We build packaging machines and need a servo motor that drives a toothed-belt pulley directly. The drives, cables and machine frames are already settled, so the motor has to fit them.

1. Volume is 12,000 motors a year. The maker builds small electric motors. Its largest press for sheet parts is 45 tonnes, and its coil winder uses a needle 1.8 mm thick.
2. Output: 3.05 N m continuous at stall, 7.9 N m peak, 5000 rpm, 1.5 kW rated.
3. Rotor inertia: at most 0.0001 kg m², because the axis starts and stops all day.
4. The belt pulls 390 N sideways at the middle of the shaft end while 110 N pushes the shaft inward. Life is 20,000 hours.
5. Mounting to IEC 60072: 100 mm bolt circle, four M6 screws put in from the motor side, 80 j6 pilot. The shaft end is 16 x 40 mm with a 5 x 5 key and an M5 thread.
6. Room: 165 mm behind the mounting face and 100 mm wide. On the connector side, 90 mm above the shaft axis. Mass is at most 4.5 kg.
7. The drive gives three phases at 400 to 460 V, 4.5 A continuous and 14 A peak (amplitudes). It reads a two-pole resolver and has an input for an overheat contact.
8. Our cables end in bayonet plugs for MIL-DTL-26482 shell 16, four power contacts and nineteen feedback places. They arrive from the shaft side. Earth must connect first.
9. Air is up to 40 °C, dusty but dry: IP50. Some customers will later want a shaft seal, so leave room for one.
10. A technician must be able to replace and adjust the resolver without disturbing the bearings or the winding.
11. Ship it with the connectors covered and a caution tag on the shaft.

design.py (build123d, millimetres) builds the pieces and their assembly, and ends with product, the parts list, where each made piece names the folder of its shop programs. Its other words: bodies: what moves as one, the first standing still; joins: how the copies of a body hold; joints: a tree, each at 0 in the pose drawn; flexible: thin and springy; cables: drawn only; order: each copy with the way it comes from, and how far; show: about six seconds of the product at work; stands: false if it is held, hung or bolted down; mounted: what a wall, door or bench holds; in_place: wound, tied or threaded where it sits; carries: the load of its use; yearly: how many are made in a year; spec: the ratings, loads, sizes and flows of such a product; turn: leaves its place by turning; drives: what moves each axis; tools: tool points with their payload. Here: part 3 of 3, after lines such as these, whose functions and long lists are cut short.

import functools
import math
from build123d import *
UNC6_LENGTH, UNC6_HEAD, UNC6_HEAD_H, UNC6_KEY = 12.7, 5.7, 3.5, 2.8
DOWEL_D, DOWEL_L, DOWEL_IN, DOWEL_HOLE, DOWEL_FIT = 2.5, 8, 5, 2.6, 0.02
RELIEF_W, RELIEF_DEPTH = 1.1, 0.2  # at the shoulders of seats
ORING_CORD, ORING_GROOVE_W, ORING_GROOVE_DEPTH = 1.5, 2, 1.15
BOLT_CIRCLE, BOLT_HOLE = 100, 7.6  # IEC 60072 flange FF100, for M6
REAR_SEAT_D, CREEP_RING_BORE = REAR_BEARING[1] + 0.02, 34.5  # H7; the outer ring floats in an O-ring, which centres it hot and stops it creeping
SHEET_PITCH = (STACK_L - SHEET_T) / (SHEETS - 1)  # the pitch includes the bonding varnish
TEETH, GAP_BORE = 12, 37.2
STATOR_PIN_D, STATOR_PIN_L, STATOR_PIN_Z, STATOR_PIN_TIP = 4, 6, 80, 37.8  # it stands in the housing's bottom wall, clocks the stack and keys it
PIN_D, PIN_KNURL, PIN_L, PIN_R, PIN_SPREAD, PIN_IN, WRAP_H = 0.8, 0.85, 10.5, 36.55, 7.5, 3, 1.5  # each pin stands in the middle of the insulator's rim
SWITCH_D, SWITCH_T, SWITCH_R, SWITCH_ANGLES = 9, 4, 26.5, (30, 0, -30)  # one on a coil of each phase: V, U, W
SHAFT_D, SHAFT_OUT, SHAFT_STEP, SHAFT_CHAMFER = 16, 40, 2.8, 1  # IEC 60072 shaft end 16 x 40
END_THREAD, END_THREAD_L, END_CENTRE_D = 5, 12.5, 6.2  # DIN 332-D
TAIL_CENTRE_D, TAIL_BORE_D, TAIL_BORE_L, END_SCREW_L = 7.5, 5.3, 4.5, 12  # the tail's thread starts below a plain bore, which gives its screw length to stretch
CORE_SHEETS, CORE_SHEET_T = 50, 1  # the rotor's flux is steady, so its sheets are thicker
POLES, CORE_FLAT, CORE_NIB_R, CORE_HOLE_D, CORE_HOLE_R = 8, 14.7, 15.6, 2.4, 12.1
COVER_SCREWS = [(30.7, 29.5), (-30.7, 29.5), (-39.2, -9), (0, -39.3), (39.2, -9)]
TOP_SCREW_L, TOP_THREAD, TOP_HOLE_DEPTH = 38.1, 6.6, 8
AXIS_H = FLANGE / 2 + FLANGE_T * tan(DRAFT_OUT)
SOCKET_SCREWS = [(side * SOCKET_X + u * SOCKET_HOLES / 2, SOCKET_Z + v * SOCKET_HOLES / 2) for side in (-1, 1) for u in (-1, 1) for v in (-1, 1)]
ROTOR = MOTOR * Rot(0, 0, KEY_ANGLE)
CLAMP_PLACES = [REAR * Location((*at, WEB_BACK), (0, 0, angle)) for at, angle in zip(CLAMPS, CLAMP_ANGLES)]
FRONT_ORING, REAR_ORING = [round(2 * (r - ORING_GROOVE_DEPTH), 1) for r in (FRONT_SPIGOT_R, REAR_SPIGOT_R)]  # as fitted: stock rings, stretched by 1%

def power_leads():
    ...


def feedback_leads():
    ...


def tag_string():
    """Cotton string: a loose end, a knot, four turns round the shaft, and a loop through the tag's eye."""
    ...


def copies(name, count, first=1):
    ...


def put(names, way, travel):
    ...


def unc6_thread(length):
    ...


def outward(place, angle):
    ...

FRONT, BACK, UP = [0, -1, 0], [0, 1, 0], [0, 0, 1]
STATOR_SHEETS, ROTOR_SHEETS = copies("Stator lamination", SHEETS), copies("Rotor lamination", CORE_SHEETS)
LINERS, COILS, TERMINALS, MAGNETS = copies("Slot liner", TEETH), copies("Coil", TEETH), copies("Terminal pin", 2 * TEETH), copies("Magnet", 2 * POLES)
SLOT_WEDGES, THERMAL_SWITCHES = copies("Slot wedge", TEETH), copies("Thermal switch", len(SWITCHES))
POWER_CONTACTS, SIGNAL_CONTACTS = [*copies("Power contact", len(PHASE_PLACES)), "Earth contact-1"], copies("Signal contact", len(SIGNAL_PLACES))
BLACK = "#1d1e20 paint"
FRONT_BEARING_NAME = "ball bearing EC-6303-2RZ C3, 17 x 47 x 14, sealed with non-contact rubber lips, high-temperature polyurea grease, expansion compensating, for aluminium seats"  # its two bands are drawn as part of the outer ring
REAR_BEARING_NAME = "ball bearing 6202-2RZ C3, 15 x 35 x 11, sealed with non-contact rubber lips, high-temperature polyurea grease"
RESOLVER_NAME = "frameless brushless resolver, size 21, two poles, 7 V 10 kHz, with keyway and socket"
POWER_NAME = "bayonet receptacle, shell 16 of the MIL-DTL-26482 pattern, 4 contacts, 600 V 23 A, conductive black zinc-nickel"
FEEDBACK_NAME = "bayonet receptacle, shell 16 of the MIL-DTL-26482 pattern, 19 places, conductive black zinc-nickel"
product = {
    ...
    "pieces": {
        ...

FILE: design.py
        "Rotor band": {"bought": "resin-impregnated glass banding tape 0.2 mm", "finish": "#c9c08e plastic", "grams": 2.4},
        "Terminal pin": {"bought": f"tinned brass solder pin with a knurled press-in shank, {PIN_D} x {PIN_L}", "material": "brass", "finish": "tin"},
        "Thermal switch": {"bought": "bimetal thermal switch with reinforced insulation of cap and leads (4 kV), for potting in windings to 600 V, normally closed, 145 C", "finish": "white plastic", "grams": 1},
        "Power header": {"bought": "keyed board header, 3 poles at 5.08, 600 V 16 A, 150 C", "material": "PPS-GF40", "finish": "black plastic"},
        "Power plug": {"bought": "keyed latching crimp plug, 3 poles at 5.08, 600 V 16 A, 150 C", "material": "PPS-GF40", "finish": "#c9b48c plastic"},
        "Thermal socket": {"bought": "keyed crimp socket, 2 poles at 3, 250 V 5 A, 150 C", "material": "PPS-GF40", "finish": "black plastic"},
        "Thermal plug": {"bought": "keyed latching crimp plug, 2 poles at 3, 250 V 5 A, 150 C", "material": "PPS-GF40", "finish": "#c9b48c plastic"},
        "Resolver plug": {"bought": "keyed latching crimp plug, 6 poles at 1.5, 50 V 1 A, 150 C", "material": "PPS-GF40", "finish": "#c9b48c plastic"},
        "Magnet": {"bought": "sintered NdFeB magnet N48SH, bread loaf 25.4 x 10 x 3.3", "finish": "nickel", "grams": 5.8},
        "Resolver key": {"bought": "parallel key DIN 6885 A 3 x 3 x 10", "material": "steel", "finish": "steel"},
        "Key": {"bought": "parallel key DIN 6885 B 5 x 5 x 25", "material": "steel", "finish": "zinc steel"},
        "Front bearing inner ring": {"bought": FRONT_BEARING_NAME, "material": "steel", "finish": "steel", "grams": 30},
        "Front bearing outer ring": {"bought": FRONT_BEARING_NAME, "material": "steel", "finish": "blackened steel", "grams": 85},
        "Rear bearing inner ring": {"bought": REAR_BEARING_NAME, "material": "steel", "finish": "steel", "grams": 13},
        "Rear bearing outer ring": {"bought": REAR_BEARING_NAME, "material": "steel", "finish": "blackened steel", "grams": 33},
        "Retaining ring": {"bought": "circlip for bores DIN 472 47 x 1.75", "material": "spring steel", "finish": "blackened steel", "flexible": True},
        "Circlip": {"bought": "circlip for shafts DIN 471 15 x 1", "material": "spring steel", "finish": "blackened steel", "flexible": True},
        "Wave spring": {"bought": "wave spring washer for a 35 mm bearing, 34.2 x 28 x 0.5, free height 2.8, 140 N at 1.5", "material": "spring steel", "finish": "blackened steel", "flexible": True},
        "Resolver stator": {"bought": RESOLVER_NAME, "finish": "stainless steel", "grams": 200},
        "Resolver rotor": {"bought": RESOLVER_NAME, "finish": "copper", "grams": 90},
        "Front O-ring": {"bought": f"ORING {int(FRONT_ORING)}x{ORING_CORD}", "material": "rubber FKM"},
        "Rear O-ring": {"bought": f"ORING {int(REAR_ORING)}x{ORING_CORD}", "material": "rubber FKM"},
        "Bearing O-ring": {"bought": f"ORING {CREEP_RING_BORE}x{ORING_CORD}", "material": "rubber FKM"},
        "Power receptacle": {"bought": POWER_NAME, "material": "aluminium", "finish": BLACK},
        "Power insert": {"bought": POWER_NAME, "material": "rubber CR", "finish": "#3c5a46 plastic"},
        "Feedback receptacle": {"bought": FEEDBACK_NAME, "material": "aluminium", "finish": BLACK},
        "Feedback insert": {"bought": FEEDBACK_NAME, "material": "rubber CR", "finish": "#3c5a46 plastic"},
        "Power contact": {"bought": "crimp pin contact size 12 for 18 AWG, 23 A", "material": "brass", "finish": "gold"},
        "Earth contact": {"bought": "first-mate crimp pin contact size 12 for 18 AWG, 23 A", "material": "brass", "finish": "gold"},
        "Signal contact": {"bought": "crimp pin contact size 20, 5 A", "material": "brass", "finish": "gold"},
        "Receptacle gasket": {"bought": "flat sealing ring 24 x 28.2 x 0.5", "material": "rubber NBR", "finish": "black rubber"},
        "Earth lug": {"bought": "crimp ring terminal M3, angled, 1 mm2", "material": "copper", "finish": "tin"},
        "Lock washer": {"bought": "serrated lock washer DIN 6798 A 3.2, captive on its screw", "material": "spring steel", "finish": "zinc steel"},
        # All screws but the earth screw go in with medium-strength thread locker.
        "Shield screw": {"bought": "socket cap screw ASME B18.3 6-32 UNC x 1/2", "material": "steel", "finish": "blackened steel", "threads": unc6_thread(UNC6_LENGTH)},
        "Cover screw": {"bought": "ISO7380 M3x8", "finish": "blackened steel"},
        "Plate screw": {"bought": "ISO7380 M3x8", "finish": "blackened steel"},
        "Top screw": {"bought": "button head socket screw ASME B18.3 6-32 UNC x 1 1/2", "material": "steel", "finish": "blackened steel", "threads": unc6_thread(TOP_SCREW_L)},
        "Sealing washer": {"bought": "soft aluminium sealing washer no. 6, 3.7 x 7 x 0.5", "material": "aluminium", "finish": "aluminium"},
        "Receptacle screw": {"bought": "ISO7380 M2.5x8", "finish": "blackened steel"},
        "Clamp screw": {"bought": "ISO4762 M3x6"},
        "Resolver clamp": {"bought": "synchro clamp 10 mm for M3, captive on its screw", "material": "stainless steel 303", "finish": "stainless steel"},
        "End screw": {"bought": f"ISO7380 M{END_THREAD}x{END_SCREW_L}", "finish": "blackened steel"},
        "End washer": {"bought": "wide washer ISO 7093 M5, 5.3 x 15 x 1.2, captive on its screw", "material": "steel", "finish": "zinc steel"},
        "Earth screw": {"bought": "ISO4762 M3x5", "finish": "zinc steel"},
        "Dowel": {"bought": f"ISO2338 {DOWEL_D}x{DOWEL_L}"},
        "Stator pin": {"bought": f"ISO2338 {STATOR_PIN_D}x{STATOR_PIN_L}"},
    },
    "bodies": {
        "frame": [],
        "rotor": ["Shaft-1", "Key-1", *ROTOR_SHEETS, *MAGNETS, *copies("End ring", 2), "Rotor band-1", "Front bearing inner ring-1", "Rear bearing inner ring-1", "Circlip-1",
                  "Resolver rotor-1", "Resolver key-1", "End washer-1", "End screw-1"],
    },
    "joins": [
        # both stacks are baked under load, which bonds their varnish; the housing is shrunk over the stator's, and its pin runs down the keyway
        *[[a, b, "glue"] for sheets in (STATOR_SHEETS, ROTOR_SHEETS) for a, b in zip(sheets, sheets[1:])],
        *[[sheet, "Housing-1", "press"] for sheet in STATOR_SHEETS[int(RELIEF_W / SHEET_PITCH):]],
        *[[sheet, "Shaft-1", "press"] for sheet in ROTOR_SHEETS],  # on the knurl
        # the resin bonds the insulation
        ["End insulator-1", STATOR_SHEETS[0], "glue"], ["End insulator-2", STATOR_SHEETS[-1], "glue"],
        *[[liner, coil, "glue"] for liner, coil in zip(LINERS, COILS)],
        *[[other, "Potting-1", "glue"] for other in ("End insulator-1", "End insulator-2", "Housing-1", "Connection board-1", "Thermal socket-1", *SLOT_WEDGES, *THERMAL_SWITCHES)],
        *[[coil, "End insulator-2", "tie"] for coil in COILS],
        *[[pin, other, how] for k, pin in enumerate(TERMINALS) for other, how in (("End insulator-2", "press"), (COILS[k // 2], "solder"), ("Connection board-1", "solder"))],
        # heat-conducting adhesive holds each switch on its coil until both are potted
        *[[switch, COILS[angle * TEETH // 360], "glue"] for switch, angle in zip(THERMAL_SWITCHES, SWITCH_ANGLES)],
        ["Power header-1", "Connection board-1", "solder"], ["Thermal socket-1", "Connection board-1", "glue"],
        ["Power plug-1", "Power header-1", "snap"], ["Thermal plug-1", "Thermal socket-1", "snap"], ["Resolver plug-1", "Resolver stator-1", "snap"],
        ["Terminal tape-1", "Connection board-1", "glue"],
        ["End ring-1", ROTOR_SHEETS[0], "glue"], ["End ring-2", ROTOR_SHEETS[-1], "glue"],
        *[[magnet, other, "glue"] for k, magnet in enumerate(MAGNETS) for other in (ROTOR_SHEETS[(2 * (k // POLES) + 1) * CORE_SHEETS // 4], f"End ring-{k // POLES + 1}", "Rotor band-1")],
        ["Key-1", "Shaft-1", "press"], ["Front bearing inner ring-1", "Shaft-1", "press"], ["Rear bearing inner ring-1", "Shaft-1", "press"],
        ["Front bearing outer ring-1", "Front shield-1", "press"], ["Resolver key-1", "Shaft-1", "press"],
        ["Dowel-1", "Housing-1", "press"], ["Dowel-2", "Housing-1", "press"], ["Stator pin-1", "Housing-1", "press"],
        # the contacts are crimped on their leads and latch in the inserts
        *[[contact, "Power insert-1", "press"] for contact in POWER_CONTACTS],
        *[[contact, "Feedback insert-1", "press"] for contact in SIGNAL_CONTACTS],
        ["Dust cap-1", "Feedback receptacle-1", "press"], ["Dust cap-2", "Power receptacle-1", "press"],
        ["Nameplate-1", "Housing-1", "glue"], ["Tag patch-1", "Tag-1", "glue"],
    ],
    "joints": [{"name": "shaft", "type": "hinge", "on": "frame", "moves": "rotor", "at": [0, 0, AXIS_H], "axis": FRONT}],
    # With the magnets at 110 C, 4.5 A gives 3.06 N m and 14 A gives 8.0 N m; 5000 rpm takes 325 V at the rated torque, and 400 V at the peak.
    "drives": [{"joint": "shaft", "by": ["Coil-1", "Magnet-1"], "rated": 3.05, "peak": 7.9, "speed": 30000, "brake": False}],
    # the payload is the rated radial load at the middle of the shaft end
    "tools": [{"on": "Shaft-1", "at": [0, -SHAFT_OUT / 2, AXIS_H], "payload_kg": 40}],
    # Supply: three phases from the external drive, 400 to 460 V, 4.5 A continuous and 14 A peak (amplitudes); the drive is fused, limits the current and stops the motor.
    # Motor: power contacts 1 to 3 (U, V, W) through the power plug and its header to the connection board, which links four coils a phase and closes the star.
    # Earth: the leading power contact 4 to the lug on the rear shield.
    # Resolver: 7 V 10 kHz, 50 mA from the drive, through the resolver plug; signal contacts 1 and 2 excitation, 5 and 6 sine, 7 and 8 cosine.
    # Thermal switches, three in series: the drive's 24 V input, 10 mA, through signal contacts 3 and 4 and the thermal plug.
    # Their circuit has reinforced insulation, lies in resin, and uses no copper of the board.
    "cables": [*power_leads(), *feedback_leads(), tag_string()],
    "order": [
        *[put(sheet, BACK, 2) for sheet in STATOR_SHEETS],
        put(LINERS, BACK, 55), put("End insulator-1", FRONT, 12), put("End insulator-2", BACK, 60), put(TERMINALS, BACK, 68),
        {"put": COILS, "in_place": "wound"}, put(SLOT_WEDGES, BACK, 72), put(THERMAL_SWITCHES, BACK, 70),
        {"group": "board", "steps": [{"put": ["Connection board-1"]}, put("Power header-1", BACK, 10), put("Thermal socket-1", BACK, 10)]},
        put("@board", BACK, 76), {"put": ["Terminal tape-1"], "in_place": "wound"},
        {"group": "housing", "steps": [{"put": ["Housing-1"]}, put("Dowel-1", FRONT, 10), put("Dowel-2", BACK, 10), put("Stator pin-1", [0, 0, -1], 10)]},
        put("@housing", FRONT, 105), {"put": ["Potting-1"], "in_place": "poured"},
        {"group": "rotor", "steps": [
            *[put(sheet, BACK, 2) for sheet in ROTOR_SHEETS], put("End ring-1", FRONT, 6), put("Shaft-1", FRONT, 112),
            *[put(magnet, outward(ROTOR, k * 360 / POLES), 10) for k, magnet in enumerate(MAGNETS)],
            put("End ring-2", BACK, 60), {"put": ["Rotor band-1"], "in_place": "wound"},
            put(["Rear bearing inner ring-1", "Rear bearing outer ring-1"], BACK, 50), put("Circlip-1", BACK, 54), put("Resolver key-1", outward(ROTOR, 0), 20),
            {"group": "front end", "steps": [
                {"put": ["Front shield-1"]}, put("Front O-ring-1", BACK, 16),
                put(["Front bearing inner ring-1", "Front bearing outer ring-1"], BACK, 28), put("Retaining ring-1", BACK, 34)]},
            put("@front end", FRONT, 150)]},
        put("@rotor", FRONT, 270), put(copies("Shield screw", 4), FRONT, 20),
        put("Wave spring-1", BACK, 70),
        {"group": "rear end", "steps": [{"put": ["Rear shield-1"]}, put("Rear O-ring-1", FRONT, 10), put("Bearing O-ring-1", FRONT, 14)]},
        put("@rear end", BACK, 100), put(copies("Shield screw", 4, 5), BACK, 135),

        # the connector housing is wired on the bench: the contacts go into the loose receptacles, and the plugs and the lug through the holes and out of the foot
        {"group": "connectors", "steps": [
            {"put": ["Connector housing-1"]}, put(copies("Receptacle gasket", 2), FRONT, 10),
            {"group": "feedback", "steps": [{"put": ["Feedback receptacle-1", "Feedback insert-1"]}, put(SIGNAL_CONTACTS, BACK, 25)]},
            {"group": "power", "steps": [{"put": ["Power receptacle-1", "Power insert-1"]}, put(POWER_CONTACTS, BACK, 25)]},
            put("@feedback", FRONT, 40), put("@power", FRONT, 40), put(copies("Receptacle screw", len(SOCKET_SCREWS)), FRONT, 55)]},
        put("Base gasket-1", UP, 25), put("@connectors", UP, 40), put(copies("Plate screw", 2), UP, 55), put("Sealing washer-1", UP, 46), put("Top screw-1", UP, 90),
        put(["Power plug-1", "Thermal plug-1"], BACK, 130), put("Earth lug-1", BACK, 130),
        {"group": "earth screw", "steps": [{"put": ["Earth screw-1"]}, put("Lock washer-1", FRONT, 8)]}, put("@earth screw", BACK, 140),
        put(["Resolver rotor-1", "Resolver stator-1"], BACK, 140),
        {"group": "end screw", "steps": [{"put": ["End screw-1"]}, put("End washer-1", FRONT, 14)]}, put("@end screw", BACK, 160),
        # each clamp drops in on its screw with its flat toward the resolver, and turns half round into the groove
        *[step for k, place in enumerate(CLAMP_PLACES, 1) for step in (
            {"group": f"clamp {k}", "steps": [{"put": [f"Clamp screw-{k}"]}, put(f"Resolver clamp-{k}", FRONT, 12)]},
            {**put(f"@clamp {k}", BACK, 170), "turn": {"at": list(place.position), "axis": BACK, "angle": 180}})],
        put("Resolver plug-1", BACK, 170),
        put("Cover gasket-1", BACK, 180), put("Rear cover-1", BACK, 200), put(copies("Cover screw", len(COVER_SCREWS)), BACK, 220),
        put("Key-1", outward(ROTOR, 90), 8), put("Nameplate-1", [1, 0, 0], 5), put(copies("Dust cap", 2), FRONT, 70),
        {"group": "tag", "steps": [{"put": ["Tag-1"]}, put("Tag patch-1", UP, 5)]}, put("@tag", [1, 0, 0], 40),
    ],
    "show": [{"move": {"shaft": 90}, "seconds": 0.8}, {"move": {"shaft": 270}, "seconds": 1}, {"move": {"shaft": 1080}, "seconds": 2.2, "steady": True}, {"move": {"shaft": 0}, "seconds": 2}],
    "carries": [{"on": ["Shaft-1"], "newtons": 390}],
    "stands": False,
    "mounted": ["Front shield-1"],
    "spec": {"grams": 3950, "volts": 400, "watts": 1500, "ip": 50,
             "mates": [["Front shield-1", f"PCD {BOLT_CIRCLE}"], ["Shaft-1", f"M{END_THREAD}"]],
             "loads": [{"on": "Shaft-1", "newtons": 390, "way": [0, 0, -1], "at": [0, -SHAFT_OUT / 2, AXIS_H]}, {"on": "Shaft-1", "newtons": 110, "way": BACK, "at": [0, -SHAFT_OUT, AXIS_H]},
                       {"joint": "shaft", "newton_metres": 7.9}]},
}
